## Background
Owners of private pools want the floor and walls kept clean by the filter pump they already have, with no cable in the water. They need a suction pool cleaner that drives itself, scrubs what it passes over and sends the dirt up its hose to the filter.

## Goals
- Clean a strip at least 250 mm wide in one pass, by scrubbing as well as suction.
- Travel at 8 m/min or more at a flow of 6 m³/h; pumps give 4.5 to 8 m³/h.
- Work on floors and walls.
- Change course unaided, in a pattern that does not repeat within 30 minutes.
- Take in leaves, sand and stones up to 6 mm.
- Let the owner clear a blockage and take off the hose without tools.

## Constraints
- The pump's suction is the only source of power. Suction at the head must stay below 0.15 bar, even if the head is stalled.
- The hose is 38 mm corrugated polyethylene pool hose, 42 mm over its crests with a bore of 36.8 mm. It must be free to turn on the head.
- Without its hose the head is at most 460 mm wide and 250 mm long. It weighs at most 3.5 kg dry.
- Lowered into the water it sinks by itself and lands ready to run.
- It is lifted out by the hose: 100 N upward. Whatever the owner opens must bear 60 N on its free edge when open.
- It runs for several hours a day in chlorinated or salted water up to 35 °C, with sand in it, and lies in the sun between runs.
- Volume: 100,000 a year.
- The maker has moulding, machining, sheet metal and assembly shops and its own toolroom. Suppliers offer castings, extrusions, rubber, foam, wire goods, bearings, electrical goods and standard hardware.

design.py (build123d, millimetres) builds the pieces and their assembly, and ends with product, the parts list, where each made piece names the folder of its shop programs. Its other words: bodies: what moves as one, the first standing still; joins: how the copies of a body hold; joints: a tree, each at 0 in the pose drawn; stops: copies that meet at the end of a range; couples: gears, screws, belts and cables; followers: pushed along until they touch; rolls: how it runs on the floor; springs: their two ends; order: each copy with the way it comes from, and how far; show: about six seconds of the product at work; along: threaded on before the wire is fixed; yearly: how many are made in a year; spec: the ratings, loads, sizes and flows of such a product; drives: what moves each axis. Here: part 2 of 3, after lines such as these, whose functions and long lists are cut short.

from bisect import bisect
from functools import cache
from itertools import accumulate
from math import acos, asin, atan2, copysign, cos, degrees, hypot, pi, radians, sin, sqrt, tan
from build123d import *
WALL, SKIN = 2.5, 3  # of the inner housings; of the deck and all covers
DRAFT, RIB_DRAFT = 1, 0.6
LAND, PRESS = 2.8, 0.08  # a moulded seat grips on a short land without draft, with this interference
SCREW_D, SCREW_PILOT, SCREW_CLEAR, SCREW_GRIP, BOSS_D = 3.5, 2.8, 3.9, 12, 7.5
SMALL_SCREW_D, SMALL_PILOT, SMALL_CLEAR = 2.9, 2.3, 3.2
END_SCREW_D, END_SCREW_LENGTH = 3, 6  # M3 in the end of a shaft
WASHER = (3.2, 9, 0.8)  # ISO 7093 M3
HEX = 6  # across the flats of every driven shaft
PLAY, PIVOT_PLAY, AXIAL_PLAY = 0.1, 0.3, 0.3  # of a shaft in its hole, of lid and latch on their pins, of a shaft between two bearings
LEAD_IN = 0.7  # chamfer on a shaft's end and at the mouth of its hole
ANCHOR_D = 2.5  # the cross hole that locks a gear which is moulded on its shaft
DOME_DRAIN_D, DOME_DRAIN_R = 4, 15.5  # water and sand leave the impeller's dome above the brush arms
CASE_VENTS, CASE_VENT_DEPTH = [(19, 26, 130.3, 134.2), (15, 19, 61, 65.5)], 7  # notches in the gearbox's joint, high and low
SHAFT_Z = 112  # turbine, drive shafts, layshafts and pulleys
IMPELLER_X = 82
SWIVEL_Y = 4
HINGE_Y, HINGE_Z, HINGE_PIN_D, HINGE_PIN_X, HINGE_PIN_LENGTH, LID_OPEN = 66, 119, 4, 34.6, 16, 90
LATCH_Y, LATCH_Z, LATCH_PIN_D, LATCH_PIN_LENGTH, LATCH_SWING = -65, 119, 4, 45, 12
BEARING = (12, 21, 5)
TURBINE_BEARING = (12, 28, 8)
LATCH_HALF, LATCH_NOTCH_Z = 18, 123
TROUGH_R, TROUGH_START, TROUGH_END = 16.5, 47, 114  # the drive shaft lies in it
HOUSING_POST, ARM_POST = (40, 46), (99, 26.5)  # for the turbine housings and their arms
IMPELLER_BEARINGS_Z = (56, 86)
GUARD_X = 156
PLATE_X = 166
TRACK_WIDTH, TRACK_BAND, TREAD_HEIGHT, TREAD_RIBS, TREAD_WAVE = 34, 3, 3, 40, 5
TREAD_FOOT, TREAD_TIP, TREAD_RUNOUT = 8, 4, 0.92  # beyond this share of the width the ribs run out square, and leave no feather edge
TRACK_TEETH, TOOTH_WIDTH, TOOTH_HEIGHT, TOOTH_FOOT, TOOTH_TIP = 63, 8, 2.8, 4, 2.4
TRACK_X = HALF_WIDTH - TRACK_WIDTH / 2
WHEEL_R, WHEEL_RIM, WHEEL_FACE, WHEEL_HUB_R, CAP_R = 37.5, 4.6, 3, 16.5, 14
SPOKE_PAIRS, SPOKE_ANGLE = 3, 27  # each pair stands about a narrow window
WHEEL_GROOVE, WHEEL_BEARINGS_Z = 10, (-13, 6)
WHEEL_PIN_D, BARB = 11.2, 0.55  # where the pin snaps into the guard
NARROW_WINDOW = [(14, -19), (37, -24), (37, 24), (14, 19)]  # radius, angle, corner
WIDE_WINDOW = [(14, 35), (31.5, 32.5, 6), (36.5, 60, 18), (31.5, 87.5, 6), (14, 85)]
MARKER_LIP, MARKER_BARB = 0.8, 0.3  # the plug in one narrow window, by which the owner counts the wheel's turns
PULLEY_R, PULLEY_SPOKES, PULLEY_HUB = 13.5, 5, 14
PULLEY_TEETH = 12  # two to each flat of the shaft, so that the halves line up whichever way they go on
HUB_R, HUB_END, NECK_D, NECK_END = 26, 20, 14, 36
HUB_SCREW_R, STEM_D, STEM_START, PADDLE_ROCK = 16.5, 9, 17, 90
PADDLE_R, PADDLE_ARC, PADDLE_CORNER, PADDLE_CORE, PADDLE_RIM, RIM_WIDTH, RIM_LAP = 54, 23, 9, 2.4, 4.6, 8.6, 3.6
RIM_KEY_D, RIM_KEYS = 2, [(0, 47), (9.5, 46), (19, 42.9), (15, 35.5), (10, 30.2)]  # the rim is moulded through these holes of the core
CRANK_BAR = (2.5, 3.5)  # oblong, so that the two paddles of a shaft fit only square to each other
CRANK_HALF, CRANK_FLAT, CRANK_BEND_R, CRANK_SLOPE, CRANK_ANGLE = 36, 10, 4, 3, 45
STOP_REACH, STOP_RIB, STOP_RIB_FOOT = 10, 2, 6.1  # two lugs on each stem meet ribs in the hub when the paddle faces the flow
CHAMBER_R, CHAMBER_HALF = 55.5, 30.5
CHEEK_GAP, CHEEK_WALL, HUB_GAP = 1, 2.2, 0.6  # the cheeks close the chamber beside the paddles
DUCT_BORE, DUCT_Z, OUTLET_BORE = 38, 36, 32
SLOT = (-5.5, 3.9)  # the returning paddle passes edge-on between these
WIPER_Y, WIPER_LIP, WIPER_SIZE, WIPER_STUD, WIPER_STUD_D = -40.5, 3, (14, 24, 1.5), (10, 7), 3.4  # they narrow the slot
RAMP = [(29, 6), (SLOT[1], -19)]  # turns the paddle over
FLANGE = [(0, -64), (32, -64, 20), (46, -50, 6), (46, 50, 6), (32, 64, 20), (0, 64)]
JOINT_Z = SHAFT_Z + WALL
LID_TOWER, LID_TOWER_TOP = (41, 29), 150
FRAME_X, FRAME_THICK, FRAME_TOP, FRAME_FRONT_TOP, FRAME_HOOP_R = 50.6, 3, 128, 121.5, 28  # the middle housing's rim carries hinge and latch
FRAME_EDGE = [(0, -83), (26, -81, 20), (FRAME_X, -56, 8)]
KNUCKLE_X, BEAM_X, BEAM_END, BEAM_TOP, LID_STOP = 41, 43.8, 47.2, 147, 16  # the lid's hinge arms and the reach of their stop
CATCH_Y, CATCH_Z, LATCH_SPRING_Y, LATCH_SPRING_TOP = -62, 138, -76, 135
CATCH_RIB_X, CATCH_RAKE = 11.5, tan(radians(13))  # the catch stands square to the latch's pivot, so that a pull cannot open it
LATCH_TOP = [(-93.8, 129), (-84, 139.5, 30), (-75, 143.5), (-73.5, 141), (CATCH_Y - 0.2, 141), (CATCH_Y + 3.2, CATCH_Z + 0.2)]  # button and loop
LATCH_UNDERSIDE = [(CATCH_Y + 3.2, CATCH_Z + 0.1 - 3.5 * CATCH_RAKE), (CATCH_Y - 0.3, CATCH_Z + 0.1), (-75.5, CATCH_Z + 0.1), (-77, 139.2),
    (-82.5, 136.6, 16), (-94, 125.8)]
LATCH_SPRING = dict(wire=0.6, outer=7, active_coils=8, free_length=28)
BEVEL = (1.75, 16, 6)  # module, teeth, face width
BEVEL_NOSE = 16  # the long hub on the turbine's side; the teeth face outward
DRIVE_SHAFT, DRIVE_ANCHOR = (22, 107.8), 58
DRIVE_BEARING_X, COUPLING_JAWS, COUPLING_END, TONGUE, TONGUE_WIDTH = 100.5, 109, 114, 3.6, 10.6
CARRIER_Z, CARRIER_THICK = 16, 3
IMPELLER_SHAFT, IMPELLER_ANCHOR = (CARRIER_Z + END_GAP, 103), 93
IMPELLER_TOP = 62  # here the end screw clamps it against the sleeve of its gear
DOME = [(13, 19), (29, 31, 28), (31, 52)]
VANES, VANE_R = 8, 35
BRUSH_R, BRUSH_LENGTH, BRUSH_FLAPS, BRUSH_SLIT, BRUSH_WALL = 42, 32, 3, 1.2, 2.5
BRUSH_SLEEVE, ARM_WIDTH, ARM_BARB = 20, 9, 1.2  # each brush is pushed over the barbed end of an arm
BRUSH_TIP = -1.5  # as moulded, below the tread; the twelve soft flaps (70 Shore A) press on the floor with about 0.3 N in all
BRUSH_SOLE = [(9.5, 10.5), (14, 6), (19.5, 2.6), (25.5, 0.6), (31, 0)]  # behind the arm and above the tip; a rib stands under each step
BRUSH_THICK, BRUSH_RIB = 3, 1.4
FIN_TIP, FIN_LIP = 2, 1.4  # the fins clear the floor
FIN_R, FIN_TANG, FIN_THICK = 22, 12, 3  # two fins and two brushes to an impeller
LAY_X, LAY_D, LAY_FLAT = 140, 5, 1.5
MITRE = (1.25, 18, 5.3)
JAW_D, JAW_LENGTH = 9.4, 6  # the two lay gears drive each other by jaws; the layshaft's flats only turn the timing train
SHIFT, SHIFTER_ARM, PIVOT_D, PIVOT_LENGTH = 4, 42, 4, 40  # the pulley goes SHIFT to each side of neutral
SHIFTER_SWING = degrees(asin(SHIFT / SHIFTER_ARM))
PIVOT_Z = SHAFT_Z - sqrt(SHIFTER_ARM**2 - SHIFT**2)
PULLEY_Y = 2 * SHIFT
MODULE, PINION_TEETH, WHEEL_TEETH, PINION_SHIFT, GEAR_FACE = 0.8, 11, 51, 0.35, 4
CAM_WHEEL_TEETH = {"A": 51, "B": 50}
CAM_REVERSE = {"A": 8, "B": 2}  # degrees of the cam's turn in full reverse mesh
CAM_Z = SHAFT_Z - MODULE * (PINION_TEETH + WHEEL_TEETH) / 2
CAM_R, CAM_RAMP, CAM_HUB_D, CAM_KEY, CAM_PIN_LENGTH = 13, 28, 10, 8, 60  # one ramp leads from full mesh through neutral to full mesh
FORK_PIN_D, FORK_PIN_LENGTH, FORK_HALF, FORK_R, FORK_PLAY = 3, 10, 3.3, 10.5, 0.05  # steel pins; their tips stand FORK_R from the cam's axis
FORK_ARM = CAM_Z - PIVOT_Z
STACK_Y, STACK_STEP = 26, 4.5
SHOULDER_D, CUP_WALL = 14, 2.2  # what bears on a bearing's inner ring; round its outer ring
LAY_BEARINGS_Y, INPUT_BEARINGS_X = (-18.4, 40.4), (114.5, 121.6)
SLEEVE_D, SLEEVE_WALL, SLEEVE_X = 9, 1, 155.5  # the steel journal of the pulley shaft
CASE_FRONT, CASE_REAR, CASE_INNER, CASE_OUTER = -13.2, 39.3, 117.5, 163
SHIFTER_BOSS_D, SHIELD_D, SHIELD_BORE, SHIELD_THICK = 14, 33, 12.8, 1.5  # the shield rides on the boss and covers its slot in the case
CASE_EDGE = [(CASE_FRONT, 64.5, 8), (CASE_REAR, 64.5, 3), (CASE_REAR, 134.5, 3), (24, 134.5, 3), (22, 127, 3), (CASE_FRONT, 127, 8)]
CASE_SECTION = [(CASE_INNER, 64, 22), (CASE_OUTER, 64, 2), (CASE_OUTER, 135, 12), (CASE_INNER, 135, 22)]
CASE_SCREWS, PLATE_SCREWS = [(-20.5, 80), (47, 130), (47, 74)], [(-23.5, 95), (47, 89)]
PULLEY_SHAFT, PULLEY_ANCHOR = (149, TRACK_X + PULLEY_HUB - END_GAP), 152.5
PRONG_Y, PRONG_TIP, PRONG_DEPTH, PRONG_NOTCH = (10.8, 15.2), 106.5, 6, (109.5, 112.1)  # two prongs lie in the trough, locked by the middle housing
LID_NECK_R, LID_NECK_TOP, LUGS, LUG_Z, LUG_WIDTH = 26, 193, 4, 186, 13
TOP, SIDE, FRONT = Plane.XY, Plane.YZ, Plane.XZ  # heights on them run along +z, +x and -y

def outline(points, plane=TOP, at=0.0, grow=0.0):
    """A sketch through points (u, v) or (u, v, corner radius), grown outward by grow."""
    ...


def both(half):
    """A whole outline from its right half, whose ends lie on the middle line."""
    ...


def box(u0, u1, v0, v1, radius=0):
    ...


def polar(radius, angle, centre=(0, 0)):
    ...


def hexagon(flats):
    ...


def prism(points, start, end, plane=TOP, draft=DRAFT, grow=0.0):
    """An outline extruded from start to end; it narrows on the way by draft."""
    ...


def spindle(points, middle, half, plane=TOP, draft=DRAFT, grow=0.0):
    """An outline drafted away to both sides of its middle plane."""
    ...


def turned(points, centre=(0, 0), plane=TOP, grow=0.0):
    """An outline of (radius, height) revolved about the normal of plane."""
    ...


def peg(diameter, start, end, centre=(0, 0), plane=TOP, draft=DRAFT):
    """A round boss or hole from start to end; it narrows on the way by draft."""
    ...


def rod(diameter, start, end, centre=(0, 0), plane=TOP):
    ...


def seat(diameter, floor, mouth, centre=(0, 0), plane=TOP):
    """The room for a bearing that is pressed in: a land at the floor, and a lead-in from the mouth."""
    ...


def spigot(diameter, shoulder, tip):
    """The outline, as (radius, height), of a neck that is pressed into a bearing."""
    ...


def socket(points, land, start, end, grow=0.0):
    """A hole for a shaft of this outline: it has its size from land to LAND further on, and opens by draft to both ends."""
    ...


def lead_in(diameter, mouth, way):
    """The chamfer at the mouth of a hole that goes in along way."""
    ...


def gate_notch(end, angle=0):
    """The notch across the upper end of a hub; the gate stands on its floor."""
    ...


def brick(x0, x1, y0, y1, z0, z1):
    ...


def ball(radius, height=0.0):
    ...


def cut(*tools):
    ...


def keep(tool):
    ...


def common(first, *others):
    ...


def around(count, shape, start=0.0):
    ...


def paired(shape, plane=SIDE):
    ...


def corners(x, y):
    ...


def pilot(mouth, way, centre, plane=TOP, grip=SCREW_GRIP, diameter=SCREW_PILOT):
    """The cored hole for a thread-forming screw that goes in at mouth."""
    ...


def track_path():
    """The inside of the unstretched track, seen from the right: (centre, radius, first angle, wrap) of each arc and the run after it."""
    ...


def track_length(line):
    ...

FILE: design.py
def on_track(way, line, height):
    """The point that lies so far along the line outside the track's inner face, at that height over the inner face."""
    way %= track_length(line)
    for centre, radius, first, wrap, run in track_path():
        turn = min(way / (radius + line), wrap)
        way -= turn * (radius + line)
        if way <= run + 1e-9:
            y, z = polar(radius + height, degrees(first + turn), centre)
            return (y - way * sin(first + turn), z + way * cos(first + turn))
        way -= run


def make_track():
    pitch, crown, line = track_length(TRACK_BAND) / TREAD_RIBS, TRACK_BAND + TREAD_HEIGHT, TRACK_BAND / 2

    def tread(share):
        spot = lambda way, height: Vector(share * (TRACK_WIDTH / 2 - 0.1), *on_track(way, TRACK_BAND, height))
        edges = []
        for k in range(TREAD_RIBS):
            mid = k * pitch - TREAD_WAVE * sin(0.75 * pi * copysign(min(abs(share), TREAD_RUNOUT), share))
            rib = [spot(mid + way / 2, height)
                for way, height in ((-TREAD_FOOT, TRACK_BAND), (-TREAD_TIP, crown), (TREAD_TIP, crown), (TREAD_FOOT, TRACK_BAND))]
            land = [rib[-1], spot(mid + pitch / 2, TRACK_BAND), spot(mid + pitch - TREAD_FOOT / 2, TRACK_BAND)]
            edges += [Edge.make_line(a, b) for a, b in zip(rib, rib[1:])] + [Edge.make_spline(land, parameters=[0, 0.5, 1])]
        return Wire(edges)

    inside = []
    for centre, radius, first, wrap, run in track_path():
        arc = [Vector(*polar(radius, degrees(first + wrap * k / 2), centre)) for k in range(3)]
        inside += [Edge.make_three_point_arc(*arc), Edge.make_line(arc[-1], arc[-1] + Vector(-sin(first + wrap), cos(first + wrap)) * run)]
    step, first = track_length(line) / TRACK_TEETH, (PULLEY_R + line) * (pi / 2 - track_path()[0][2] % (2 * pi))
    tooth = ((-TOOTH_FOOT, 0.5), (-TOOTH_TIP, -TOOTH_HEIGHT), (TOOTH_TIP, -TOOTH_HEIGHT), (TOOTH_FOOT, 0.5))
    with BuildPart() as track:
        add(Solid.make_loft([tread(k / 8) for k in range(-8, 9)]))
        extrude(SIDE * Face(Wire(inside)), amount=TRACK_WIDTH, both=True, mode=Mode.SUBTRACT)
        add([prism([on_track(first + k * step + way / 2, line, height) for way, height in tooth], -TOOTH_WIDTH / 2, TOOTH_WIDTH / 2, SIDE, 0)
            for k in range(TRACK_TEETH)])
    return track.part


def make_wheel():
    half, inner, groove, floor = TRACK_WIDTH / 2, WHEEL_R - WHEEL_RIM, WHEEL_GROOVE / 2, WHEEL_R - TOOTH_HEIGHT - 0.3
    (low, high), race, width, face = WHEEL_BEARINGS_Z, BEARING[1] / 2, BEARING[2], TRACK_WIDTH / 2 - WHEEL_FACE
    with BuildPart() as wheel:
        add(turned([(0, face), (inner + 1, face), (inner + 1, half), (0, half)]))
        for window in (NARROW_WINDOW, WIDE_WINDOW):
            cut(*around(SPOKE_PAIRS, prism([(*polar(radius, angle), *corner) for radius, angle, *corner in window], half + 1, face - 1)))
        add(turned([(inner, half, 0.5), (WHEEL_R, half, 1), (WHEEL_R, groove + 0.5), (floor, groove), (floor, -groove), (WHEEL_R, -groove - 0.5),
            (WHEEL_R, -half, 0.8), (inner + 1.8, -half), (inner + 1.6, -groove - 3), (inner + 0.35, -groove - 1), (inner + 0.06, face)]))
        add(turned([(0, low), (race + 2.2, low), (race + 2.6, high + width - 2), (WHEEL_HUB_R - 0.2, face - 2), (WHEEL_HUB_R, face),
            (WHEEL_HUB_R - 0.1, half), (0, half)]))
        rib = prism(box(race + 1, inner + 0.8, -1.2, 1.2), face + 0.5, -groove, draft=RIB_DRAFT)
        add([one for way in (1, -1) for one in around(SPOKE_PAIRS, rib, way * SPOKE_ANGLE)])
        cut(peg(2 * CAP_R + 0.8, face, half + 1, draft=-DRAFT), seat(2 * race, high, face + 1), seat(2 * race, low + width, low - 1),
            peg(2 * race - 2, high, low, draft=RIB_DRAFT))
    return wheel.part


def make_wheel_marker():
    half, inner = TRACK_WIDTH / 2, WHEEL_R - WHEEL_RIM
    face, window = half - WHEEL_FACE, [polar(radius, angle) for radius, angle in NARROW_WINDOW]
    gap = [(WHEEL_HUB_R + 0.3, face - 2), (inner - 0.3, face - 2), (inner - 0.1, half), (inner - 0.2, half + 1), (WHEEL_HUB_R + 0.2, half + 1),
        (WHEEL_HUB_R + 0.1, half)]
    with BuildPart() as marker:
        add(prism(window, half, face - 0.1))
        add(prism(window, face - 0.1, face - 1.3, draft=30, grow=MARKER_BARB - 0.05))
        add(prism(window, half, half + MARKER_LIP, draft=10, grow=MARKER_LIP))
        keep(turned(gap))
        cut(prism([polar(radius, way * angle) for radius, way, angle in ((20, -1, 13), (31, -1, 18), (31, 1, 18), (20, 1, 13))], face - 2, half - 1))
    return marker.part


def wheel_pin_bore(grow=0.0):
    return peg(7.4 + grow, GUARD_X - TRACK_X - 20, TRACK_WIDTH / 2 - 2.4 + grow, draft=RIB_DRAFT)


def make_wheel_pin():
    shank, shoulder, catch, top = BEARING[0] / 2 - 0.01, WHEEL_BEARINGS_Z[1] + BEARING[2], GUARD_X - TRACK_X - AXIAL_PLAY, TRACK_WIDTH / 2
    tip = WHEEL_PIN_D / 2 - (WHEEL_BEARINGS_Z[0] - catch) * tan(radians(RIB_DRAFT))
    with BuildPart() as pin:
        add(turned([(0, catch - 3), (tip - 0.8, catch - 3), (tip, catch - 2), (tip, catch), (WHEEL_PIN_D / 2, WHEEL_BEARINGS_Z[0]),
            (shank, WHEEL_BEARINGS_Z[0] + 0.4), (shank, shoulder), (shank + 1.3, shoulder + 0.02), (shank + 1.3, top - 2.6), (CAP_R, top - 2.4),
            (CAP_R, top - 0.8), (CAP_R / 2, top + 0.8, 30), (0, top + 1)]))
        add(common(turned([(tip - 1, catch - 2.6), (tip + BARB, catch - 0.6), (tip + BARB, catch), (tip - 1, catch)]),
            brick(-8, 8, -2.5, 2.5, catch - 4, catch + 1)))
        cut(wheel_pin_bore(), spindle(box(-1.4, 1.4, catch - 5, catch + 14, 1), 0, 8, FRONT, -DRAFT))
    return pin.part


def make_pulley_half():
    waist, half, root = TOOTH_WIDTH / 2 + 0.5, TRACK_WIDTH / 2, PULLEY_R - TOOTH_HEIGHT - 0.4
    with BuildPart() as pulley:
        add(peg(2 * PULLEY_R - 0.3, waist, 0, draft=RIB_DRAFT))
        cut(*around(PULLEY_TEETH, prism([(root, -TOOTH_TIP / 2 - 0.2), (PULLEY_R + 1, -TOOTH_FOOT / 2 - 0.6), (PULLEY_R + 1, TOOTH_FOOT / 2 + 0.6),
            (root, TOOTH_TIP / 2 + 0.2)], waist, -1, draft=-RIB_DRAFT)))
        cut(peg(2 * root - 3, -1, waist - 0.5))
        add(peg(2 * PULLEY_R, waist, half, draft=RIB_DRAFT))
        cut(peg(2 * PULLEY_R - 4, half + 1, waist + 1.5))
        add([peg(HEX + 4.6, waist, 0), peg(HEX + 4.6, waist - 0.5, PULLEY_HUB)])
        add(around(PULLEY_SPOKES, prism(box(HEX / 2 + 1, PULLEY_R - 1, -1, 1), waist + 1, half - 0.5)))
        cut(hex_bore(PULLEY_HUB - LAND, -1, PULLEY_HUB), peg(WASHER[1] + 1, PULLEY_HUB, half, draft=-DRAFT))
    return pulley.part


# ======== Gears


def involute(radius, module, teeth, shift, backlash):
    """Half the angle that a tooth of 20 degrees takes up at this radius."""
    pressure, pitch = radians(20), module * teeth / 2
    here = acos(min(pitch * cos(pressure) / radius, 1))
    return (module * (pi / 2 + 2 * shift * tan(pressure)) - backlash) / (2 * pitch) + tan(pressure) - pressure - tan(here) + here


def toothed(flank, teeth):
    """The outline of a gear from three points of one flank, root to tip, as (radius, angle); a tooth stands on +x."""
    edges = []
    for k in range(teeth):
        up, down, after = ([Vector(*polar(r, 360 * n / teeth + side * degrees(a))) for r, a in flank] for n, side in ((k, -1), (k, 1), (k + 1, -1)))
        edges += [Edge.make_three_point_arc(*up), Edge.make_line(up[-1], down[-1]), Edge.make_three_point_arc(*down[::-1]),
            Edge.make_line(down[0], after[0])]
    return Wire(edges)


def spur(teeth, shift):
    """A tooth stands on +y."""
    pitch = MODULE * teeth / 2
    radii = [pitch + MODULE * (shift + height) for height in (-1.25, 0, 0.9)]
    return Rot(0, 0, 90) * Face(toothed([(r, involute(r, MODULE, teeth, shift, 0.12 * MODULE)) for r in radii], teeth))


def mitre_back(module, teeth, face):
    """How far a mitre gear's back lies from its apex."""
    return round(module * (teeth / 2 + 1.4), 1)


def mitre_blank(module, teeth, face, grow=0.0):
    """Tip cone, back cone and the cored front of a mitre gear; its apex is the origin."""
    cone, back, lean = module * teeth / sqrt(2), mitre_back(module, teeth, face), sqrt(0.5)
    spot = lambda along, height: ((along + height) * lean, (along - height) * lean)
    inner, floor = cone - face, back - 3.4
    tip, front = 0.9 * module, spot(inner, -1.25 * module * inner / cone - 0.4)
    return turned([(0, floor), (front[0] - 0.8, floor), front, spot(inner, tip * inner / cone), spot(cone, tip), (cone / lean - back, back),
        (0, back)], grow=grow)


def mitre(module, teeth, face):
    virtual, cone, lean = teeth * sqrt(2), module * teeth / sqrt(2), sqrt(0.5)
    flank = [((cone + h) / (cone - h), involute(cone + h, module, virtual, 0, 0.16 * module) / lean) for h in (-1.25 * module, 0, 1.05 * module)]
    near, far = (Pos(0, 0, z) * toothed([(slope * z, angle) for slope, angle in flank], teeth) for z in (module * teeth / 4, module * teeth * 0.7))
    return common(Solid.make_loft([near, far], ruled=True), mitre_blank(module, teeth, face))


def hex_bore(land, start, end, play=PLAY):
    return socket(hexagon(HEX + play), land, start, end)


def hex_insert(start, end, anchor):
    """The shaft on which a gear is moulded; the melt runs through its cross hole."""
    return prism(hexagon(HEX), start, end, draft=0).cut(rod(ANCHOR_D, -HEX, HEX, (0, anchor), FRONT))


def flat_bore(land, start, end):
    """The hole for the layshaft where it has its flat."""
    radius, lean = (LAY_D + PLAY) / 2, tan(radians(RIB_DRAFT))
    bore = turned([(0, start), (radius + (land - start) * lean, start), (radius, land), (radius, land + LAND),
        (radius + (end - land - LAND) * lean, end), (0, end)])
    return common(bore, socket(box(-LAY_D, LAY_FLAT + PLAY / 2, -LAY_D, LAY_D), land, start, end))


def hex_bar(length, anchor, tapped=False):
    """A tapped shaft has its lead-in at the tapped end, a plain one at both."""
    flat, clear = HEX / sqrt(3) - LEAD_IN, 2 * LEAD_IN
    far = [(flat + clear, length)] if tapped else [(flat + clear, length - clear), (flat, length)]
    with BuildPart() as bar:
        with BuildSketch():
            RegularPolygon(HEX / 2, 6, major_radius=False)
        extrude(amount=length)
        keep(turned([(0, 0), (flat, 0), (flat + clear, clear), *far, (0, length)]))
        cut(rod(ANCHOR_D, -HEX, HEX, (0, anchor), FRONT))
        if tapped:
            cut(rod(END_SCREW_D, -1, END_SCREW_LENGTH + 1), turned([(0, 0), (1.25, 0), (1.25, END_SCREW_LENGTH + 3), (0, END_SCREW_LENGTH + 3.75)]))
    return bar.part


# ======== Turbine


def hub_screws():
    return [polar(HUB_SCREW_R, 45 + 90 * k) for k in range(4)]


def hub_journals():
    return [rod(STEM_D + 0.2, -HUB_R - 1, HUB_R + 1, plane=plane) for plane in (SIDE, FRONT)]


def hub_half():
    """Half of the hub about z, with a neck for its bearing, and half of the journal and a stop for each paddle."""
    seat_end, stop = NECK_END + TURBINE_BEARING[2], PADDLE_CORE / 2 + PLAY
    with BuildPart() as hub:
        add(common(ball(HUB_R), brick(-30, 30, -30, 30, 0, HUB_END)))
        cut(common(ball(HUB_R - WALL), brick(-30, 30, -30, 30, -1, HUB_END - WALL)))
        add(turned([(0, HUB_END - 1), (NECK_D / 2 + 0.1, HUB_END - 1), (NECK_D / 2 - 0.1, NECK_END), *spigot(TURBINE_BEARING[0], NECK_END, seat_end),
            (0, seat_end)]))
        cut(hex_bore(DRIVE_SHAFT[0] - 0.2, DRIVE_SHAFT[0] - 0.2, seat_end + 1), peg(9, HUB_END - WALL - 1, HUB_END - 0.5))
        cut(*hub_journals())
        add(around(4, common(prism(box(STEM_START - 1, HUB_R, stop, stop + STOP_RIB), STOP_RIB_FOOT, HUB_END, draft=-RIB_DRAFT), ball(HUB_R - 1))))
    return hub.part


def make_hub_body():
    with BuildPart() as hub:
        add(hub_half())
        for spot in hub_screws():
            add(common(peg(5.8, 0, HUB_END - 1, spot, draft=-DRAFT), ball(HUB_R - 1)))
            cut(pilot(0, 1, spot, grip=HUB_END - 3.5, diameter=SMALL_PILOT))
    return hub.part


def make_hub_cover():
    with BuildPart() as hub:
        add(hub_half())
        for spot in hub_screws():
            add(common(peg(9.4, 0, HUB_END - 1, spot, draft=-RIB_DRAFT), ball(HUB_R - 1)))
            cut(peg(6.2, 3, HUB_END + 1, spot, draft=-RIB_DRAFT), rod(SMALL_CLEAR, -1, 4, spot))
    return hub.part


def fan():
    """A paddle's outline, seen from the front, standing along z; the hub's ball is still to be cut from it."""
    x, z = polar(PADDLE_R, 90 - PADDLE_ARC)
    tip = polar(PADDLE_CORNER * 1.45, -PADDLE_ARC, (x, z))
    return [(0, 9), (*tip, PADDLE_CORNER), (0, PADDLE_R / cos(radians(PADDLE_ARC)), PADDLE_R), (-tip[0], tip[1], PADDLE_CORNER)]


def paddle_socket():
    (thin, wide), floor = ((size - PRESS) / 2 for size in CRANK_BAR), CRANK_HALF + 0.3
    return Rot(0, 0, -CRANK_ANGLE) * socket(box(-thin, thin, -wide, wide), floor - LAND, STEM_START - 1, floor)


@cache
def make_paddle():
    stem, collar = STEM_D / 2, HUB_R - WALL - 1
    with BuildPart() as paddle:
        extrude(outline(fan(), FRONT, grow=RIM_LAP - RIM_WIDTH), amount=PADDLE_CORE / 2, both=True)
        cut(rod(2 * HUB_R + 2.8, -5, 5, plane=FRONT))
        cut(*[rod(RIM_KEY_D, -5, 5, spot, FRONT) for spot in RIM_KEYS + [(-x, z) for x, z in RIM_KEYS[1:]]])
        add(turned([(0, STEM_START), (stem, STEM_START), (stem, collar - 2), (stem + 1.3, collar - 2), (stem + 1.3, collar), (stem, collar + 0.4),
            (stem, HUB_R + 0.2), (3.4, HUB_R + 0.8), (3.2, CRANK_HALF + 1), (0.8, CRANK_HALF + 5), (0, CRANK_HALF + 5)]))
        extrude(outline(box(-STOP_REACH, STOP_REACH, STEM_START, collar - 2, 1), FRONT), amount=PADDLE_CORE / 2, both=True)
        cut(paddle_socket())
    return paddle.part


def make_paddle_rim():
    with BuildPart() as rim:
        add(spindle(fan(), 0, PADDLE_RIM / 2, FRONT, 8))
        cut(spindle(fan(), 0, PADDLE_RIM, FRONT, -3, -RIM_WIDTH), rod(2 * HUB_R + 3.2, -5, 5, plane=FRONT), make_paddle())
    return rim.part


def crank_moves():
    """Straight runs and bends of a paddle shaft, whose middle is cranked so that the two can cross."""
    run = 2 * CRANK_BEND_R * sin(radians(CRANK_ANGLE)) + CRANK_SLOPE * cos(radians(CRANK_ANGLE))
    end = CRANK_HALF - CRANK_FLAT / 2 - run
    return [(end, 1), (CRANK_SLOPE, -1), (CRANK_FLAT, -1), (CRANK_SLOPE, 1), (end, 0)]


def make_paddle_shaft():
    at, heading, path = (0, -CRANK_HALF), 90, []
    for length, way in crank_moves():
        path.append(Edge.make_line(at, at := polar(length, heading, at)))
        if way:
            centre = polar(CRANK_BEND_R, heading - way * 90, at)
            arc = [polar(CRANK_BEND_R, heading + way * (90 - CRANK_ANGLE * k / 2), centre) for k in range(3)]
            path.append(Edge.make_three_point_arc(*arc))
            at, heading = arc[-1], heading - way * CRANK_ANGLE
    with BuildPart() as shaft:
        with BuildSketch(TOP.offset(-CRANK_HALF)):
            Rectangle(*CRANK_BAR)
        sweep(path=FRONT * Wire(path))
    return shaft.part


def chamber(grow=0.0, way=1):
    """The room that the paddles sweep, above (way 1) or below (way -1) their axis."""
    return common(ball(CHAMBER_R + grow, SHAFT_Z),
        prism(box(-CHAMBER_HALF - grow, CHAMBER_HALF + grow, -70, 70), SHAFT_Z - way * (grow < WALL), SHAFT_Z + way * 65, draft=RIB_DRAFT))


def bearing_cradle(grow=0.0):
    """The room of a turbine bearing and its neck, as (radius, x)."""
    race, end = TURBINE_BEARING[1] / 2, NECK_END + TURBINE_BEARING[2]
    return [(0, CHAMBER_HALF - 2 + grow), (NECK_D / 2 + 0.7 + grow, CHAMBER_HALF - 2 + grow), (NECK_D / 2 + 0.7 + grow, NECK_END - 0.5 - grow * 0.7),
        (race + grow, NECK_END - 0.1 - grow * 0.7), (race + grow, end + 0.1 + grow * 0.7), (race - 2 + grow * 0.3, end + 0.2 + grow * 0.7)]


def make_lower_housing():
    end = TROUGH_START - 1
    with BuildPart() as housing:
        add(prism(both(FLANGE), SHAFT_Z, SHAFT_Z - WALL))
        add(chamber(WALL, -1))
        add(paired(common(turned([*bearing_cradle(WALL)[:5], (0, end)], (0, SHAFT_Z), SIDE), brick(0, end, -30, 30, 80, SHAFT_Z))))
        add(peg(DUCT_BORE + 2 * WALL + 0.4, 66, DUCT_Z, draft=RIB_DRAFT))
        cut(chamber(0, -1), peg(DUCT_BORE + 0.6, 70, DUCT_Z - 1, draft=RIB_DRAFT))
        cut(*paired(turned([*bearing_cradle(), (TURBINE_BEARING[1] / 2 - 2, end + 1), (0, end + 1)], (0, SHAFT_Z), SIDE)))
        cut(*[rod(SCREW_CLEAR, 100, 120, spot) for spot in corners(*HOUSING_POST)])
    return housing.part


def arm(grow=0.0):
    """A half-round arm of the middle housing: over the turbine's bearing, the bevel gear, its bearing and the coupling."""
    race, start, end = BEARING[1] / 2, DRIVE_BEARING_X, DRIVE_BEARING_X + BEARING[2]
    if grow:
        rest = [(TURBINE_BEARING[1] / 2 + grow, 44.2), (TROUGH_R + grow, 45.5), (TROUGH_R + grow, start - 0.2), (race + grow, start + 1),
            (race + grow, TROUGH_END), (0, TROUGH_END)]
        return turned([*bearing_cradle(grow)[:4], *rest], (0, SHAFT_Z), SIDE)
    rest = [(TURBINE_BEARING[1] / 2 - 2, 46.4), (TROUGH_R, 47.6), (TROUGH_R, start - 2.4), (race - 1.3, start - 1.4), (race - 1.3, start - 0.2),
        (race, start - 0.1), (race, end + 0.1), (race - 0.8, end + 0.2), (race - 0.8, TROUGH_END + 1), (0, TROUGH_END + 1)]
    return turned([*bearing_cradle(), *rest], (0, SHAFT_Z), SIDE)


def hinge_pin_hole(play=0.0):
    return rod(HINGE_PIN_D + play, -140, 140, (HINGE_Y, HINGE_Z), SIDE)


def latch_pin_hole(play=0.0):
    return rod(LATCH_PIN_D + play, -140, 140, (LATCH_Y, LATCH_Z), SIDE)


def cheek(depth=0.0):
    """The half cone that stands beside the paddles' flanks, as a solid, depth under its outside."""
    (_, root), (x, z, _) = fan()[:2]
    slope = (z - root) / x
    flank = [(root + slope * along - (CHEEK_GAP + depth) * hypot(1, slope), along) for along in (10, CHAMBER_HALF)]
    cone = turned([(0, 10), *flank, (0, CHAMBER_HALF)], (0, SHAFT_Z), SIDE)
    return common(cone, prism(box(0, CHAMBER_HALF - HUB_GAP - depth, -60, 60), SHAFT_Z - depth, 160, draft=RIB_DRAFT))


def frame_rim():
    """The rim round the middle housing: it runs from the latch over both arms to the hinge."""
    plan, foot, end = both([*FRAME_EDGE, (FRAME_X, 100), (0, 100)]), SHAFT_Z + 1, HINGE_Y + LID_STOP
    wall = prism(plan, foot, 145, draft=RIB_DRAFT, grow=-0.05).cut(prism(plan, foot - 1, 146, draft=-RIB_DRAFT, grow=-FRAME_THICK))
    crest = [(-90, foot), (end, foot), (end - 0.1, HINGE_Z), (HINGE_Y + 4, FRAME_TOP), (-50, FRAME_TOP), (-78, FRAME_FRONT_TOP),
        (-90, FRAME_FRONT_TOP)]
    return common(wall, prism(crest, -60, 60, SIDE, 0).fuse(rod(2 * FRAME_HOOP_R, -60, 60, (0, SHAFT_Z), SIDE)))

def pin_ways():
    """On the right: the hole of the hinge pin, and that of the latch pin, which is driven in through the rim."""
    hinge, latch = (HINGE_Y, HINGE_Z), (LATCH_Y, LATCH_Z)
    return [
        rod(HINGE_PIN_D, HINGE_PIN_X - 1, 140, hinge, SIDE).fuse(rod(8, FRAME_X, 140, hinge, SIDE)),
        rod(LATCH_PIN_D, LATCH_HALF - 1, 30, latch, SIDE).fuse(peg(LATCH_PIN_D + 1.6, FRAME_X, LATCH_HALF + 6, latch, SIDE, RIB_DRAFT),
            rod(8, FRAME_X, 140, latch, SIDE)),
    ]


def make_middle_housing():
    wing, side, end, lug_x, foot = ARM_POST[1] + 4.5, TROUGH_R + 2, HINGE_Y + LID_STOP, HINGE_PIN_X + 0.2, SHAFT_Z + 1
    deck = [*FRAME_EDGE, (FRAME_X, -22), (88, -22), (92, -wing, 2), (106, -wing, 2), (110, -side), (TROUGH_END, -side), (TROUGH_END, side),
        (110, side), (106, wing, 2), (92, wing, 2), (88, 22), (FRAME_X, 22), (FRAME_X, end), (lug_x - 0.5, end), (lug_x - 4, HINGE_Y, 8),
        (0, HINGE_Y)]
    with BuildPart() as housing:
        add(prism(both(deck), SHAFT_Z, JOINT_Z))
        add(frame_rim())
        # the lip round the upper housing
        lip = common(peg(2 * (CHAMBER_R + 2 * WALL), foot, JOINT_Z + 3),
            prism(box(-CHAMBER_HALF - 2 * WALL, CHAMBER_HALF + 2 * WALL, -70, 70), foot, JOINT_Z + 3))
        room = common(rod(2 * (CHAMBER_R + WALL + 0.3), SHAFT_Z, 125),
            brick(-CHAMBER_HALF - WALL - 0.3, CHAMBER_HALF + WALL + 0.3, -70, 70, SHAFT_Z, 125))
        add(lip.cut(room, brick(-23, 23, -70, 70, 100, 125), brick(-50, 50, -38, 38, 100, 125)))
        add(paired(common(arm(WALL), brick(CHAMBER_HALF, 120, -30, 30, SHAFT_Z, 140))))
        # open at the rear, where the water rises between the cheeks; at the front only a slot
        cut(common(rod(2 * CHAMBER_R, 100, 120),
            brick(-CHAMBER_HALF, CHAMBER_HALF, -NECK_D / 2 - 1, 70, 100, 120).fuse(brick(*SLOT, -70, 0, 100, 120))))
        cut(common(rod(2 * HUB_R + 2.4, 100, 120), brick(SLOT[0] - 1, 1 - SLOT[0], -70, 0, 100, 120)))
        bridge = common(rod(NECK_D + 2 * WALL + 1.3, CHAMBER_HALF - 2, CHAMBER_HALF + 1, (0, SHAFT_Z), SIDE), brick(0, 40, -30, 30, SHAFT_Z, 140))
        add([one for part in (cheek(), bridge, brick(CHAMBER_HALF - 1.2, CHAMBER_HALF + 1, -39.6, 39.6, SHAFT_Z, JOINT_Z)) for one in paired(part)])
        cut(*paired(cheek(CHEEK_WALL)))
        cut(ball(HUB_R + HUB_GAP, SHAFT_Z), rod(NECK_D + 1.4, -CHAMBER_HALF, CHAMBER_HALF, (0, SHAFT_Z), SIDE))
        cut(*paired(arm()))
        # the inner lugs of the hinge, and the ledges on which the open lid stops
        lug = [(HINGE_Y - 13, foot), (end - 0.1, foot), (end - 0.2, HINGE_Z - 0.5), (HINGE_Y + 6, HINGE_Z + 5.5), (HINGE_Y - 6, HINGE_Z + 5.5)]
        add(paired(common(prism(lug, lug_x - 1, KNUCKLE_X, SIDE, 0), prism(box(lug_x, KNUCKLE_X - 0.3, 50, 90), foot, 130, draft=RIB_DRAFT))))
        add(paired(prism(box(KNUCKLE_X - 2, FRAME_X - 1, end - 3.5, end - 0.3), foot, HINGE_Z - 0.52)))
        # the lugs of the latch, tied to the rim
        inner, reach = LATCH_HALF + 0.4, 4.6
        lug = [(LATCH_Y - reach - 1, foot), (LATCH_Y + reach + 1, foot), (LATCH_Y + reach, LATCH_Z + reach, reach - 0.3),
            (LATCH_Y - reach, LATCH_Z + reach, reach - 0.3)]
        add(paired(common(prism(lug, inner - 1, inner + 5, SIDE, 0), prism(box(inner, inner + 4, LATCH_Y - 9, LATCH_Y + 9), SHAFT_Z, 126))))
        for tie in (box(inner + 0.8, inner + 3.2, FRAME_EDGE[1][1] + 1.5, LATCH_Y + 7.5),
                box(inner + 1.5, FRAME_X - 4.5, LATCH_Y + 5.4, LATCH_Y + 7.6)):
            add(paired(prism(tie, foot, FRAME_FRONT_TOP - 0.3, draft=RIB_DRAFT)))
        cut(*[one for way in pin_ways() for one in paired(way)])
        add(peg(LATCH_SPRING["outer"] - 1.8, foot, JOINT_Z + 5, (0, LATCH_SPRING_Y), draft=6))
        # keys that lock the gearboxes' prongs
        key = prism(box(PRONG_NOTCH[0] + 0.2, PRONG_NOTCH[1] - 0.2, PRONG_Y[0] + 0.6, PRONG_Y[1] - 0.2), foot, SHAFT_Z - WALL + 0.2)
        add([one for half in paired(key) for one in paired(half, FRONT)])
        cut(*[rod(SCREW_CLEAR, 100, 120, spot) for spot in corners(*HOUSING_POST) + corners(*ARM_POST)])
        cut(*[rod(WIPER_STUD_D, 100, 120, (x, WIPER_Y + y)) for x, y in corners(WIPER_LIP + WIPER_STUD[0], WIPER_STUD[1])])
    return housing.part


def barbed_stud(diameter, root, grip, spot):
    """A soft stud that is pushed through a plate, whose far side lies at grip."""
    radius = diameter / 2
    return turned([(0, root), (radius, root), (radius, grip), (radius + 0.35, grip + 0.1), (radius - 0.5, grip + 0.8), (0, grip + 0.8)], spot)


def make_wiper():
    width, length, thick = WIPER_SIZE
    with BuildPart() as wiper:
        with BuildSketch():
            with Locations((WIPER_LIP + width / 2, 0)):
                RectangleRounded(width, length, 2)
        extrude(amount=-thick)
        add([barbed_stud(WIPER_STUD_D, -thick / 2, WALL, (WIPER_LIP + WIPER_STUD[0], way * WIPER_STUD[1])) for way in (1, -1)])
    return wiper.part


def lid_tower_rooms():
    return [peg(7.4, LID_TOWER_TOP - 3, 100, spot, draft=-RIB_DRAFT) for spot in corners(*LID_TOWER)]


def bearing_arches():
    """Where the side walls and the hinge arms span the middle housing's arms."""
    sizes = ((NECK_D + 2 * WALL + 1.7, CHAMBER_HALF - 5, CHAMBER_HALF + 5), (2 * (TROUGH_R + WALL + 1), KNUCKLE_X, FRAME_X))
    return [arch for size in sizes for arch in paired(rod(*size, (0, SHAFT_Z), SIDE))]


def make_upper_housing():
    outlet, (start, turn) = (0, SWIVEL_Y), RAMP
    with BuildPart() as housing:
        add(chamber(WALL))
        add(peg(OUTLET_BORE + 3.7, LID_NECK_TOP - 0.1, 158, outlet, draft=-RIB_DRAFT))
        add([peg(11.4, LID_TOWER_TOP, JOINT_Z, spot, draft=-RIB_DRAFT) for spot in corners(*LID_TOWER)])
        add([prism(box(*sorted((x * 0.7, x * 0.93)), y - 0.8, y + 0.8), LID_TOWER_TOP - 6, JOINT_Z, draft=-RIB_DRAFT)
            for x, y in corners(*LID_TOWER)])
        # a hinge arm through each pair of towers, with a knuckle and a heel that stops the open lid
        heel = [(HINGE_Y + 4.3, HINGE_Z + 4), (HINGE_Y + 0.55, HINGE_Z + LID_STOP - 6), (HINGE_Y + 0.45, HINGE_Z + LID_STOP)]
        side = [(-LID_TOWER[1], JOINT_Z), (HINGE_Y - 7, JOINT_Z), (HINGE_Y + 4.3, JOINT_Z + 0.3, 4.1), *heel, (38, BEAM_TOP),
            (-LID_TOWER[1], BEAM_TOP)]
        plan = [(BEAM_X, -40), (BEAM_END, -40), (BEAM_END, 80), (KNUCKLE_X, 80), (KNUCKLE_X, HINGE_Y - 9), (BEAM_X, HINGE_Y - 15)]
        add(paired(common(prism(side, KNUCKLE_X - 1, FRAME_X, SIDE, 0), prism(plan, JOINT_Z, 150, draft=RIB_DRAFT))))
        # ribs whose raked tops are the catch
        rake = prism([(CATCH_Y - 1.3, 100), (-40, 100), (-40, CATCH_Z + (CATCH_Y + 39.7) * CATCH_RAKE), (CATCH_Y - 1.3, CATCH_Z + CATCH_RAKE)], -20,
            20, SIDE, 0)
        add([common(prism(box(x - 1.3, x + 1.3, CATCH_Y - 0.3, -45), JOINT_Z, CATCH_Z + 1, draft=RIB_DRAFT), rake)
            for x in (-CATCH_RIB_X, 0, CATCH_RIB_X)])
        cut(chamber(), hinge_pin_hole(PIVOT_PLAY), *lid_tower_rooms(), *[rod(SCREW_CLEAR, 140, 155, spot) for spot in corners(*LID_TOWER)])
        # the guide that turns each paddle edge-on
        guide = prism([start, (turn[0], turn[1], 12), (turn[0], -70), (turn[0] + 2.6, -70), (turn[0] + 2.6, turn[1] - 1, 9.4),
            (start[0] + 2, start[1] - 1.7)], 170, JOINT_Z, draft=RIB_DRAFT)
        add(common(guide, ball(CHAMBER_R + 1, SHAFT_Z)).cut(ball(HUB_R + 1.6, SHAFT_Z),
            prism([(11, 100), (40, 100), (40, 153.5), (31, 153.5), (11, 136)], -30, 30, FRONT, 0)))
        cut(peg(OUTLET_BORE - 0.3, LID_NECK_TOP, 160, outlet, draft=-RIB_DRAFT))
        cut(*bearing_arches())
        keep(brick(-60, 60, -80, 80, JOINT_Z, 200))
    return housing.part


def make_latch():
    half = LATCH_HALF
    with BuildPart() as latch:
        sole = [(LATCH_Y - 9, JOINT_Z + 1.85), (LATCH_Y, JOINT_Z + 0.4), (LATCH_Y + 5, JOINT_Z + 0.05)]  # toe and heel are its stops
        leg = [*sole, (LATCH_Y + 5.4, CATCH_Z + 0.4), (-76, CATCH_Z + 2), (-82, CATCH_Z), (-87, 133.5), (LATCH_Y - 9.3, 125)]
        add(prism(LATCH_TOP + LATCH_UNDERSIDE, -half, half, SIDE, 0))
        cut(prism(box(-half + 4.5, half - 4.5, -72.5, CATCH_Y - 1), 145, 135))
        add(paired(common(prism(leg, half - 4, half + 1, SIDE, 0), prism(box(half - 3.6, half, -95, -55), CATCH_Z + 3, 110, draft=RIB_DRAFT))))
        add(turned([(0, LATCH_SPRING_TOP - 4), (2.2, LATCH_SPRING_TOP - 4), (2.6, LATCH_SPRING_TOP), (3.6, LATCH_SPRING_TOP), (3.7, CATCH_Z + 2),
            (0, CATCH_Z + 2)], (0, LATCH_SPRING_Y)))
        cut(latch_pin_hole(PIVOT_PLAY), peg(2.6, LATCH_SPRING_TOP - 5, CATCH_Z + 2, (0, LATCH_SPRING_Y)))
    return latch.part


def coil(spring, length):
    with BuildPart() as tube:
        with BuildSketch():
            Circle(spring["outer"] / 2)
            Circle(spring["outer"] / 2 - spring["wire"], mode=Mode.SUBTRACT)
        extrude(amount=length)
    return tube.part


def make_latch_spring():
    return coil(LATCH_SPRING, LATCH_SPRING_TOP - JOINT_Z)


# ======== Drive shafts and impellers


def make_drive_shaft():
    return hex_bar(DRIVE_SHAFT[1] - DRIVE_SHAFT[0], DRIVE_ANCHOR - DRIVE_SHAFT[0])


def make_drive_bevel():
    back, reach = mitre_back(*BEVEL), DRIVE_BEARING_X - IMPELLER_X
    with BuildPart() as gear:
        add(mitre(*BEVEL))
        add([peg(11.6, back - 1, -reach, draft=RIB_DRAFT), peg(12, back - 1, back + BEVEL_NOSE, draft=RIB_DRAFT)])
        cut(hex_insert(-reach - 1, back + BEVEL_NOSE + 1, IMPELLER_X - DRIVE_ANCHOR))
    return gear.part


def make_coupling():
    """It carries the drive shaft's outer bearing, and its jaws take the gearbox's tongue."""
    width, floor, jaws, end = BEARING[2], *(x - DRIVE_BEARING_X for x in (DRIVE_SHAFT[1], COUPLING_JAWS, COUPLING_END - 0.4))
    gap = TONGUE / 2 + 0.1
    jaw = [(gap, jaws), (gap + 3.3, jaws), (gap + 3.2, end), (gap + 0.1 + LEAD_IN, end), (gap + 0.05, end - 1)]
    with BuildPart() as coupling:
        add(turned([(0, 0), *spigot(BEARING[0], width, 0)[::-1], (7.2, width), (7.3, width + 0.5), (8.7, width + 0.5), (8.8, jaws), (0, jaws)]))
        add(paired(common(prism(jaw, -9, 9, SIDE, 0), peg(17.6, jaws, end)), FRONT))
        cut(hex_bore(floor - LAND, -1, floor, -PRESS), lead_in(HEX + 0.6, 0, 1))
    return coupling.part


def make_impeller_shaft():
    return hex_bar(IMPELLER_SHAFT[1] - IMPELLER_SHAFT[0], IMPELLER_ANCHOR - IMPELLER_SHAFT[0], tapped=True)


def make_impeller_gear():
    back, shoulder = mitre_back(*BEVEL), SHAFT_Z - IMPELLER_BEARINGS_Z[1] - BEARING[2]
    end = shoulder + BEARING[2] + 1
    with BuildPart() as gear:
        add(mitre(*BEVEL))
        add(turned([(0, back - 1), (7, back - 1), (6.9, shoulder), *spigot(BEARING[0], shoulder, end), (0, end)]))
        add(peg(11, end, SHAFT_Z - IMPELLER_TOP, draft=RIB_DRAFT))
        cut(hex_insert(0, SHAFT_Z - IMPELLER_TOP + 1, SHAFT_Z - IMPELLER_ANCHOR))
    return gear.part


def dome(depth=0.0):
    (foot_r, foot_z), (flank_r, flank_z, bulge), (top_r, top_z) = DOME
    top = top_z + depth / 2
    return turned([(0, foot_z + depth), (foot_r - depth / 3, foot_z + depth), (flank_r - depth * 0.95, flank_z + depth / 2, bulge - depth),
        (top_r - depth, top), (0, top)])


def make_impeller():
    shoulder, top, tip = IMPELLER_BEARINGS_Z[0] - AXIAL_PLAY, DOME[-1][1], IMPELLER_TOP
    with BuildPart() as impeller:
        add(dome())
        vane = prism([(15, 24), (24, 25), (VANE_R - 3, 36, 20), (VANE_R, top), (15, top)], -2, 2, FRONT, 0)
        add(around(VANES, common(vane, prism(box(10, 40, -1.2, 1.2), top, 20, draft=RIB_DRAFT)), 180 / VANES))
        cut(dome(WALL), *around(2, rod(DOME_DRAIN_D, CARRIER_Z, DOME[1][1], (DOME_DRAIN_R, 0))))
        add(turned([(0, DOME[0][1] + 1), (7.1, DOME[0][1] + 1), (6.7, shoulder), *spigot(BEARING[0], shoulder, tip), (0, tip)]))
        cut(hex_bore(tip - 2 * LEAD_IN - LAND, CARRIER_Z, tip), lead_in(HEX + 0.6, tip, -1))
    return impeller.part


def arm_channel():
    """The way for the carrier's arm through a brush."""
    return spindle(box(-ARM_WIDTH / 2, ARM_WIDTH / 2, CARRIER_Z, CARRIER_Z + CARRIER_THICK), BRUSH_R, BRUSH_LENGTH, SIDE, -RIB_DRAFT)


def make_brush_carrier():
    fin, top, arm = FIN_R + FIN_TANG / 2 + 3, CARRIER_Z + CARRIER_THICK, ARM_WIDTH / 2
    start, end = BRUSH_R - BRUSH_SLEEVE / 2 - 0.1, BRUSH_R + BRUSH_SLEEVE / 2 + 0.1
    side = [(5.5, fin, 3), (7, 8, 9), (start, arm + 2, 0.5), (start, arm), (end, arm), (end, arm + ARM_BARB), (end + 0.6, arm + ARM_BARB),
        (end + 3.4, arm - 1, 1)]
    with BuildPart() as carrier:
        add(prism(both([(0, fin), *side, *[(x, -y, *corner) for x, y, *corner in side[::-1]], (0, -fin)]), top, CARRIER_Z))
        cut(hex_bore(CARRIER_Z, CARRIER_Z, top + 1))
        cut(*around(2, brick(-FIN_THICK / 2, FIN_THICK / 2, FIN_R - FIN_TANG / 2, FIN_R + FIN_TANG / 2, 0, 30)))
    return carrier.part


def flap_back():
    """The upper side of a brush, seen along its arm, from the sleeve to the tip."""
    half = ARM_WIDTH / 2 + BRUSH_WALL
    steps = [(y + BRUSH_THICK / 2, BRUSH_TIP + BRUSH_RIB + z + BRUSH_THICK * 0.8, 12) for y, z in BRUSH_SOLE[:-1]]
    return [(-half, CARRIER_Z), (half, CARRIER_Z), *steps, (BRUSH_SOLE[-1][0] + 2, BRUSH_TIP + BRUSH_RIB + BRUSH_THICK * 0.8)]


def make_brush():
    """A sleeve with three soft flaps, which trail toward +y on ribbed soles."""
    half, start, top = ARM_WIDTH / 2 + BRUSH_WALL, BRUSH_R - BRUSH_LENGTH / 2, CARRIER_Z + CARRIER_THICK + BRUSH_WALL
    back, foot, pitch = flap_back(), CARRIER_Z - BRUSH_THICK, BRUSH_LENGTH / BRUSH_FLAPS
    sole = [(-half + 0.1, foot), (half - 1.4, foot), *[(y, BRUSH_TIP + BRUSH_RIB + z) for y, z in BRUSH_SOLE],
        (back[-1][0] - 0.1, BRUSH_TIP + BRUSH_RIB)]
    with BuildPart() as brush:
        add(prism(back + sole[::-1], start - 1, start + BRUSH_LENGTH + 1, SIDE, 0))
        for y, z in BRUSH_SOLE[1:]:
            low = BRUSH_TIP + z
            add(prism([(y - 1.5, low + 3), (y - 1, low, 0.8), (y + 1, low, 0.8), (y + 1.5, low + 3)], start - 1, start + BRUSH_LENGTH + 1, SIDE, 0))
        keep(prism(box(start, start + BRUSH_LENGTH, -half - 2, 40), top, BRUSH_TIP - 1))
        cut(*[prism(box(start + k * pitch - BRUSH_SLIT / 2, start + k * pitch + BRUSH_SLIT / 2, half + 1, 40), top, BRUSH_TIP - 1, draft=-RIB_DRAFT)
            for k in range(1, BRUSH_FLAPS)])
        add(prism(box(BRUSH_R - BRUSH_SLEEVE / 2, BRUSH_R + BRUSH_SLEEVE / 2, -half, half), CARRIER_Z, top))
        cut(arm_channel())
    return brush.part


def make_fin():
    root, tip, top = FIN_R - FIN_TANG / 2, FIN_R + FIN_TANG / 2, CARRIER_Z + CARRIER_THICK
    blade = [(root - 5, CARRIER_Z), (root - 2, 6, 8), (tip + 2, FIN_TIP, 6), (tip + 12, FIN_TIP, 1.5), (tip + 9, 11, 8), (tip + 3, CARRIER_Z)]
    tang = [(tip, CARRIER_Z), (tip, top), (tip + FIN_LIP, top), (tip + FIN_LIP, top + 0.6), (tip - 2, top + 2.6), (root + 2.6, top + 2.6),
        (root - FIN_LIP, top + 0.5), (root - FIN_LIP, top), (root, top), (root, CARRIER_Z)]
    with BuildPart() as fin:
        extrude(outline(blade + tang, SIDE), amount=FIN_THICK / 2, both=True)
    return fin.part


# ======== Gearboxes


def case_body(way, depth=0.0):
    """The inner (way -1) or outer (way 1) half of the case as a solid, depth outside its room."""
    start = LAY_X - way * (depth < WALL)
    return common(prism(CASE_EDGE, start, LAY_X + way * 30, SIDE, RIB_DRAFT, depth + 0.1), prism(CASE_SECTION, 30, -60, FRONT, 0, depth))


def cam_pin_room(grow=0.0):
    middle, half = (CASE_FRONT + CASE_REAR) / 2, CAM_PIN_LENGTH / 2 + 0.1 + grow
    return rod(LAY_D + 2 * grow, -middle - half, half - middle, (LAY_X, CAM_Z), FRONT)


def lay_cups(grow=0.0):
    """The blind rooms of the layshaft's two bearings; their floors touch the outer rings only."""
    race, (front, rear), cups = BEARING[1] / 2 + grow, LAY_BEARINGS_Y, []
    for way, wall, face in ((-1, CASE_FRONT, front), (1, CASE_REAR, rear + BEARING[2])):
        mouth, floor = wall - way * 5, face + way * (0.05 + grow * 0.9)
        cup = [(0, mouth), (race, mouth), (race, floor), (race - 2, floor + way * (0.05 + grow / 5)), (race - 2.4, floor + way * 0.6),
            (0, floor + way * 0.8)]
        cups.append(turned(cup, (SHAFT_Z, LAY_X), Plane.ZX))
    return cups


def case_bosses():
    """What stands out round the layshaft's bearings and the cam's pin."""
    return [*lay_cups(CUP_WALL), cam_pin_room(1.8)]


def case_side(way):
    return brick(*sorted((LAY_X, LAY_X + way * 30)), -60, 60, 0, 150)


def ear(spot, start, end):
    """A boss beside the case, tied to its wall."""
    wall = CASE_FRONT - 1 if spot[0] < 0 else CASE_REAR + 1
    return [peg(BOSS_D, start, end, spot, SIDE, RIB_DRAFT),
        prism(box(*sorted((spot[0], wall)), spot[1] - 1.3, spot[1] + 1.3), start, end, SIDE, RIB_DRAFT)]


def prong_notches():
    return brick(*PRONG_NOTCH, -PRONG_Y[1] - 1, PRONG_Y[1] + 1, SHAFT_Z - WALL, 200)


def make_inner_case():
    axis, pivot, (outer, inner), width = (0, SHAFT_Z), (SHIFT, PIVOT_Z), INPUT_BEARINGS_X, BEARING[2]
    boss = BEARING[1] / 2 + CUP_WALL
    with BuildPart() as case:
        add([case_body(-1, WALL), *[common(one, case_side(-1)) for one in case_bosses()]])
        for spot in CASE_SCREWS:
            add(ear(spot, LAY_X, LAY_X - 10))
        add(paired(prism(box(*PRONG_Y, SHAFT_Z - PRONG_DEPTH, SHAFT_Z), CASE_INNER, PRONG_TIP, SIDE, RIB_DRAFT), FRONT))
        cut(case_body(-1), prong_notches())
        add(turned([(0, outer), (boss, outer), (boss + 0.1, CASE_INNER), (boss - 0.1, inner + width), (0, inner + width)], axis, SIDE))
        add(prism(box(CASE_FRONT - 1, -8, SHAFT_Z - 4, SHAFT_Z + 4), CASE_INNER, inner + width, SIDE))
        add(common(peg(PIVOT_D + 4.4, 120, LAY_X - 6, pivot, SIDE), case_body(-1, WALL / 2)))
        cut(seat(BEARING[1], outer + width, outer - 1, axis, SIDE), seat(BEARING[1], inner, inner + width + 1, axis, SIDE),
            peg(BEARING[1] - 2.2, inner + 1, outer, axis, SIDE, 3))
        cut(seat(PIVOT_D + PRESS / 2, CASE_OUTER + WALL - PIVOT_LENGTH, LAY_X - 5, pivot, SIDE), cam_pin_room(), *lay_cups())
        cut(*[pilot(LAY_X, -1, spot, SIDE) for spot in CASE_SCREWS])
    return case.part


def case_vents():
    return [prism(box(*vent), LAY_X, LAY_X + CASE_VENT_DEPTH, SIDE, 3) for vent in CASE_VENTS]


def make_outer_case():
    half = SHIFTER_BOSS_D / 2 + 0.05
    with BuildPart() as case:
        add([case_body(1, WALL), *[common(one, case_side(1)) for one in case_bosses()]])
        for spot in CASE_SCREWS:
            add(ear(spot, LAY_X, LAY_X + 3))
        for spot in PLATE_SCREWS:
            add(ear(spot, LAY_X, PLATE_X))
        add(peg(PIVOT_D + 3.6, CASE_OUTER + 1, CASE_OUTER + WALL + 2, (SHIFT, PIVOT_Z), SIDE))
        cut(case_body(1), *case_vents())
        cut(prism(box(-half, PULLEY_Y + half, SHAFT_Z - half - 0.4, SHAFT_Z + half + 0.4, half - 0.1), 150, 170, SIDE, 0))
        cut(rod(PIVOT_D + 0.02, 150, CASE_OUTER + WALL + 0.3, (SHIFT, PIVOT_Z), SIDE), cam_pin_room(), *lay_cups())
        cut(*[rod(SCREW_CLEAR, 130, 150, spot, SIDE) for spot in CASE_SCREWS])
        for spot in PLATE_SCREWS:
            cut(pilot(PLATE_X, -1, spot, SIDE), peg(3.8, LAY_X - 1, PLATE_X - SCREW_GRIP - 2, spot, SIDE))
    return case.part


def make_input_gear():
    back, shoulder, end, tip = mitre_back(*MITRE), *(LAY_X - x for x in (INPUT_BEARINGS_X[1] + BEARING[2], COUPLING_END, COUPLING_JAWS + 0.3))
    tongue = box(-TONGUE_WIDTH / 2, TONGUE_WIDTH / 2, -TONGUE / 2, TONGUE / 2, 1)
    with BuildPart() as gear:
        add(mitre(*MITRE))
        add(turned([(0, back - 1), (SHOULDER_D / 2 + 0.2, back - 1), (SHOULDER_D / 2, shoulder), *spigot(BEARING[0], shoulder, end), (0, end)]))
        add([prism(tongue, end, tip - 1), prism(tongue, tip - 1, tip, draft=30, grow=(end + 1 - tip) * tan(radians(DRAFT)))])
        cut(peg(7, 0, end - 2.5))
    return gear.part


def make_output_gear():
    back, end = mitre_back(*MITRE), SLEEVE_X - LAY_X
    with BuildPart() as gear:
        add(mitre(*MITRE))
        add(peg(12, back - 1, end))
        cut(hex_insert(0, end + 1, PULLEY_ANCHOR - LAY_X))
    return gear.part


def make_journal_sleeve():
    return ring(SLEEVE_D - 2 * SLEEVE_WALL, SLEEVE_D, TRACK_X - PULLEY_HUB - SLEEVE_X)


def make_lay_gear():
    back, shoulder, end = mitre_back(*MITRE), -LAY_BEARINGS_Y[0] - BEARING[2], STACK_Y - 0.4 - PULLEY_Y
    root, tip = JAW_LENGTH / 2 - SHIFT, AXIAL_PLAY - JAW_LENGTH / 2 - SHIFT  # the end play lies in the jaws, since the meshes push the gears apart
    with BuildPart() as gear:
        add(mitre(*MITRE))
        add(turned([(0, back - 1), (SHOULDER_D / 2, back - 1), (SHOULDER_D / 2, shoulder), *spigot(BEARING[0], shoulder, end), (0, end)]))
        add(peg(JAW_D + 0.2, back - 2, tip, draft=RIB_DRAFT))
        cut(*around(2, prism(box(0, JAW_D, 0, JAW_D), root, tip - 1, draft=-RIB_DRAFT, grow=0.01)))
        cut(flat_bore(back - LAND, tip - 1, end + 1), gate_notch(end, 180))
    return gear.part


def layshaft_marks():
    """Its front end, the two shoulders, and its rear end."""
    return PULLEY_Y + 0.4 - STACK_Y, STACK_Y - 0.4, STACK_Y + 2 * STACK_STEP - 0.1, LAY_BEARINGS_Y[1] + BEARING[2] - 0.4


def make_layshaft():
    start, first, second, end = layshaft_marks()
    with BuildPart() as shaft:
        with BuildSketch(TOP.offset(start)):
            Circle(LAY_D / 2)
        extrude(amount=end - start)
        cut(brick(LAY_FLAT, LAY_D, -LAY_D, LAY_D, start - 1, first), brick(LAY_FLAT, LAY_D, -LAY_D, LAY_D, second, end + 1))
    return shaft.part


def make_first_pinion():
    *_, start, end = layshaft_marks()
    flange, shoulder = CASE_REAR + 0.1, LAY_BEARINGS_Y[1]
    with BuildPart() as pinion:
        extrude(Pos(0, 0, start) * spur(PINION_TEETH, PINION_SHIFT), amount=flange - start, dir=(0, 0, 1))
        add(turned([(0, flange), (SHOULDER_D / 2, flange), (SHOULDER_D / 2, shoulder), *spigot(BEARING[0], shoulder, end), (0, end)]))
        cut(flat_bore(flange - LAND, start - 1, end + 1))
    return pinion.part


def timing_wheel(teeth, start):
    """A wheel at the centre distance of the stack, with a thin web."""
    shift, rim = (WHEEL_TEETH - teeth) / 2 - PINION_SHIFT, MODULE * WHEEL_TEETH / 2 - 3.6
    with BuildPart() as wheel:
        extrude(Pos(0, 0, start) * spur(teeth, shift), amount=GEAR_FACE, dir=(0, 0, 1))
        cut(turned([(6.6, start + GEAR_FACE + 1), (rim, start + GEAR_FACE + 1), (rim - 0.3, start + 2), (6.9, start + 2)]))
    return wheel.part


def make_timing_gear():
    end = STACK_STEP + GEAR_FACE + 0.25
    with BuildPart() as gear:
        add(timing_wheel(WHEEL_TEETH, STACK_STEP))
        extrude(Pos(0, 0, -0.2) * spur(PINION_TEETH, PINION_SHIFT), amount=STACK_STEP + 0.2, dir=(0, 0, 1))
        add(rod(12, STACK_STEP + 1, end))
        cut(rod(LAY_D + 0.15, -1, 10), gate_notch(end))
    return gear.part


def cam_wheel(side):
    with BuildPart() as wheel:
        add(timing_wheel(CAM_WHEEL_TEETH[side], 0))
        cut(socket(hexagon(CAM_KEY - PRESS), 0, 0, GEAR_FACE + 1))
    return wheel.part


def make_cam_wheel_a():
    return cam_wheel("A")


def make_cam_wheel_b():
    return cam_wheel("B")


def fork_pin(side, way, angle):
    """Where the front (way -1) or rear (1) pin stands when the cam has this angle under the fork: round the cam in degrees, and along it.
    The track runs forward at 0 and back at 180."""
    left = 180 - abs((angle + 180) % 360 - 180) - CAM_REVERSE[side] / 2
    swing = -radians(SHIFTER_SWING) * cos(pi * min(max(left / CAM_RAMP, 0), 1))
    along = SHIFT + FORK_ARM * sin(swing) + way * FORK_HALF * cos(swing)
    return angle + degrees((FORK_ARM * (1 - cos(swing)) + way * FORK_HALF * sin(swing)) / FORK_R), along


def cam_face(side, way, angle):
    """How far along the cam the face lies that one pin sweeps, with its play."""
    pins = [(FORK_R * radians(at - angle), along) for at, along in (fork_pin(side, way, angle + k / 4) for k in range(-48, 49))]
    radius = FORK_PIN_D / 2 + FORK_PLAY
    return way * min(way * along - sqrt(radius**2 - aside**2) for aside, along in pins if abs(aside) < radius)


def cam_flank(side, way, sunk=0.0):
    """The room before (way -1) or behind (1) the wavy rib that runs in the shifter's fork, in two halves."""
    halves = []
    for first in (0, 180):
        heights = {angle: cam_face(side, way, angle) - way * sunk for angle in range(first, first + 181, 2)}
        rims = [Edge.make_spline([Vector(*polar(radius, angle), z) for angle, z in heights.items()], parameters=list(heights))
            for radius in (CAM_HUB_D / 2 - 1, CAM_R + 2)]
        halves.append(Solid.extrude(Face.make_surface_from_curves(*rims), (0, 0, way * 11)))
    return halves
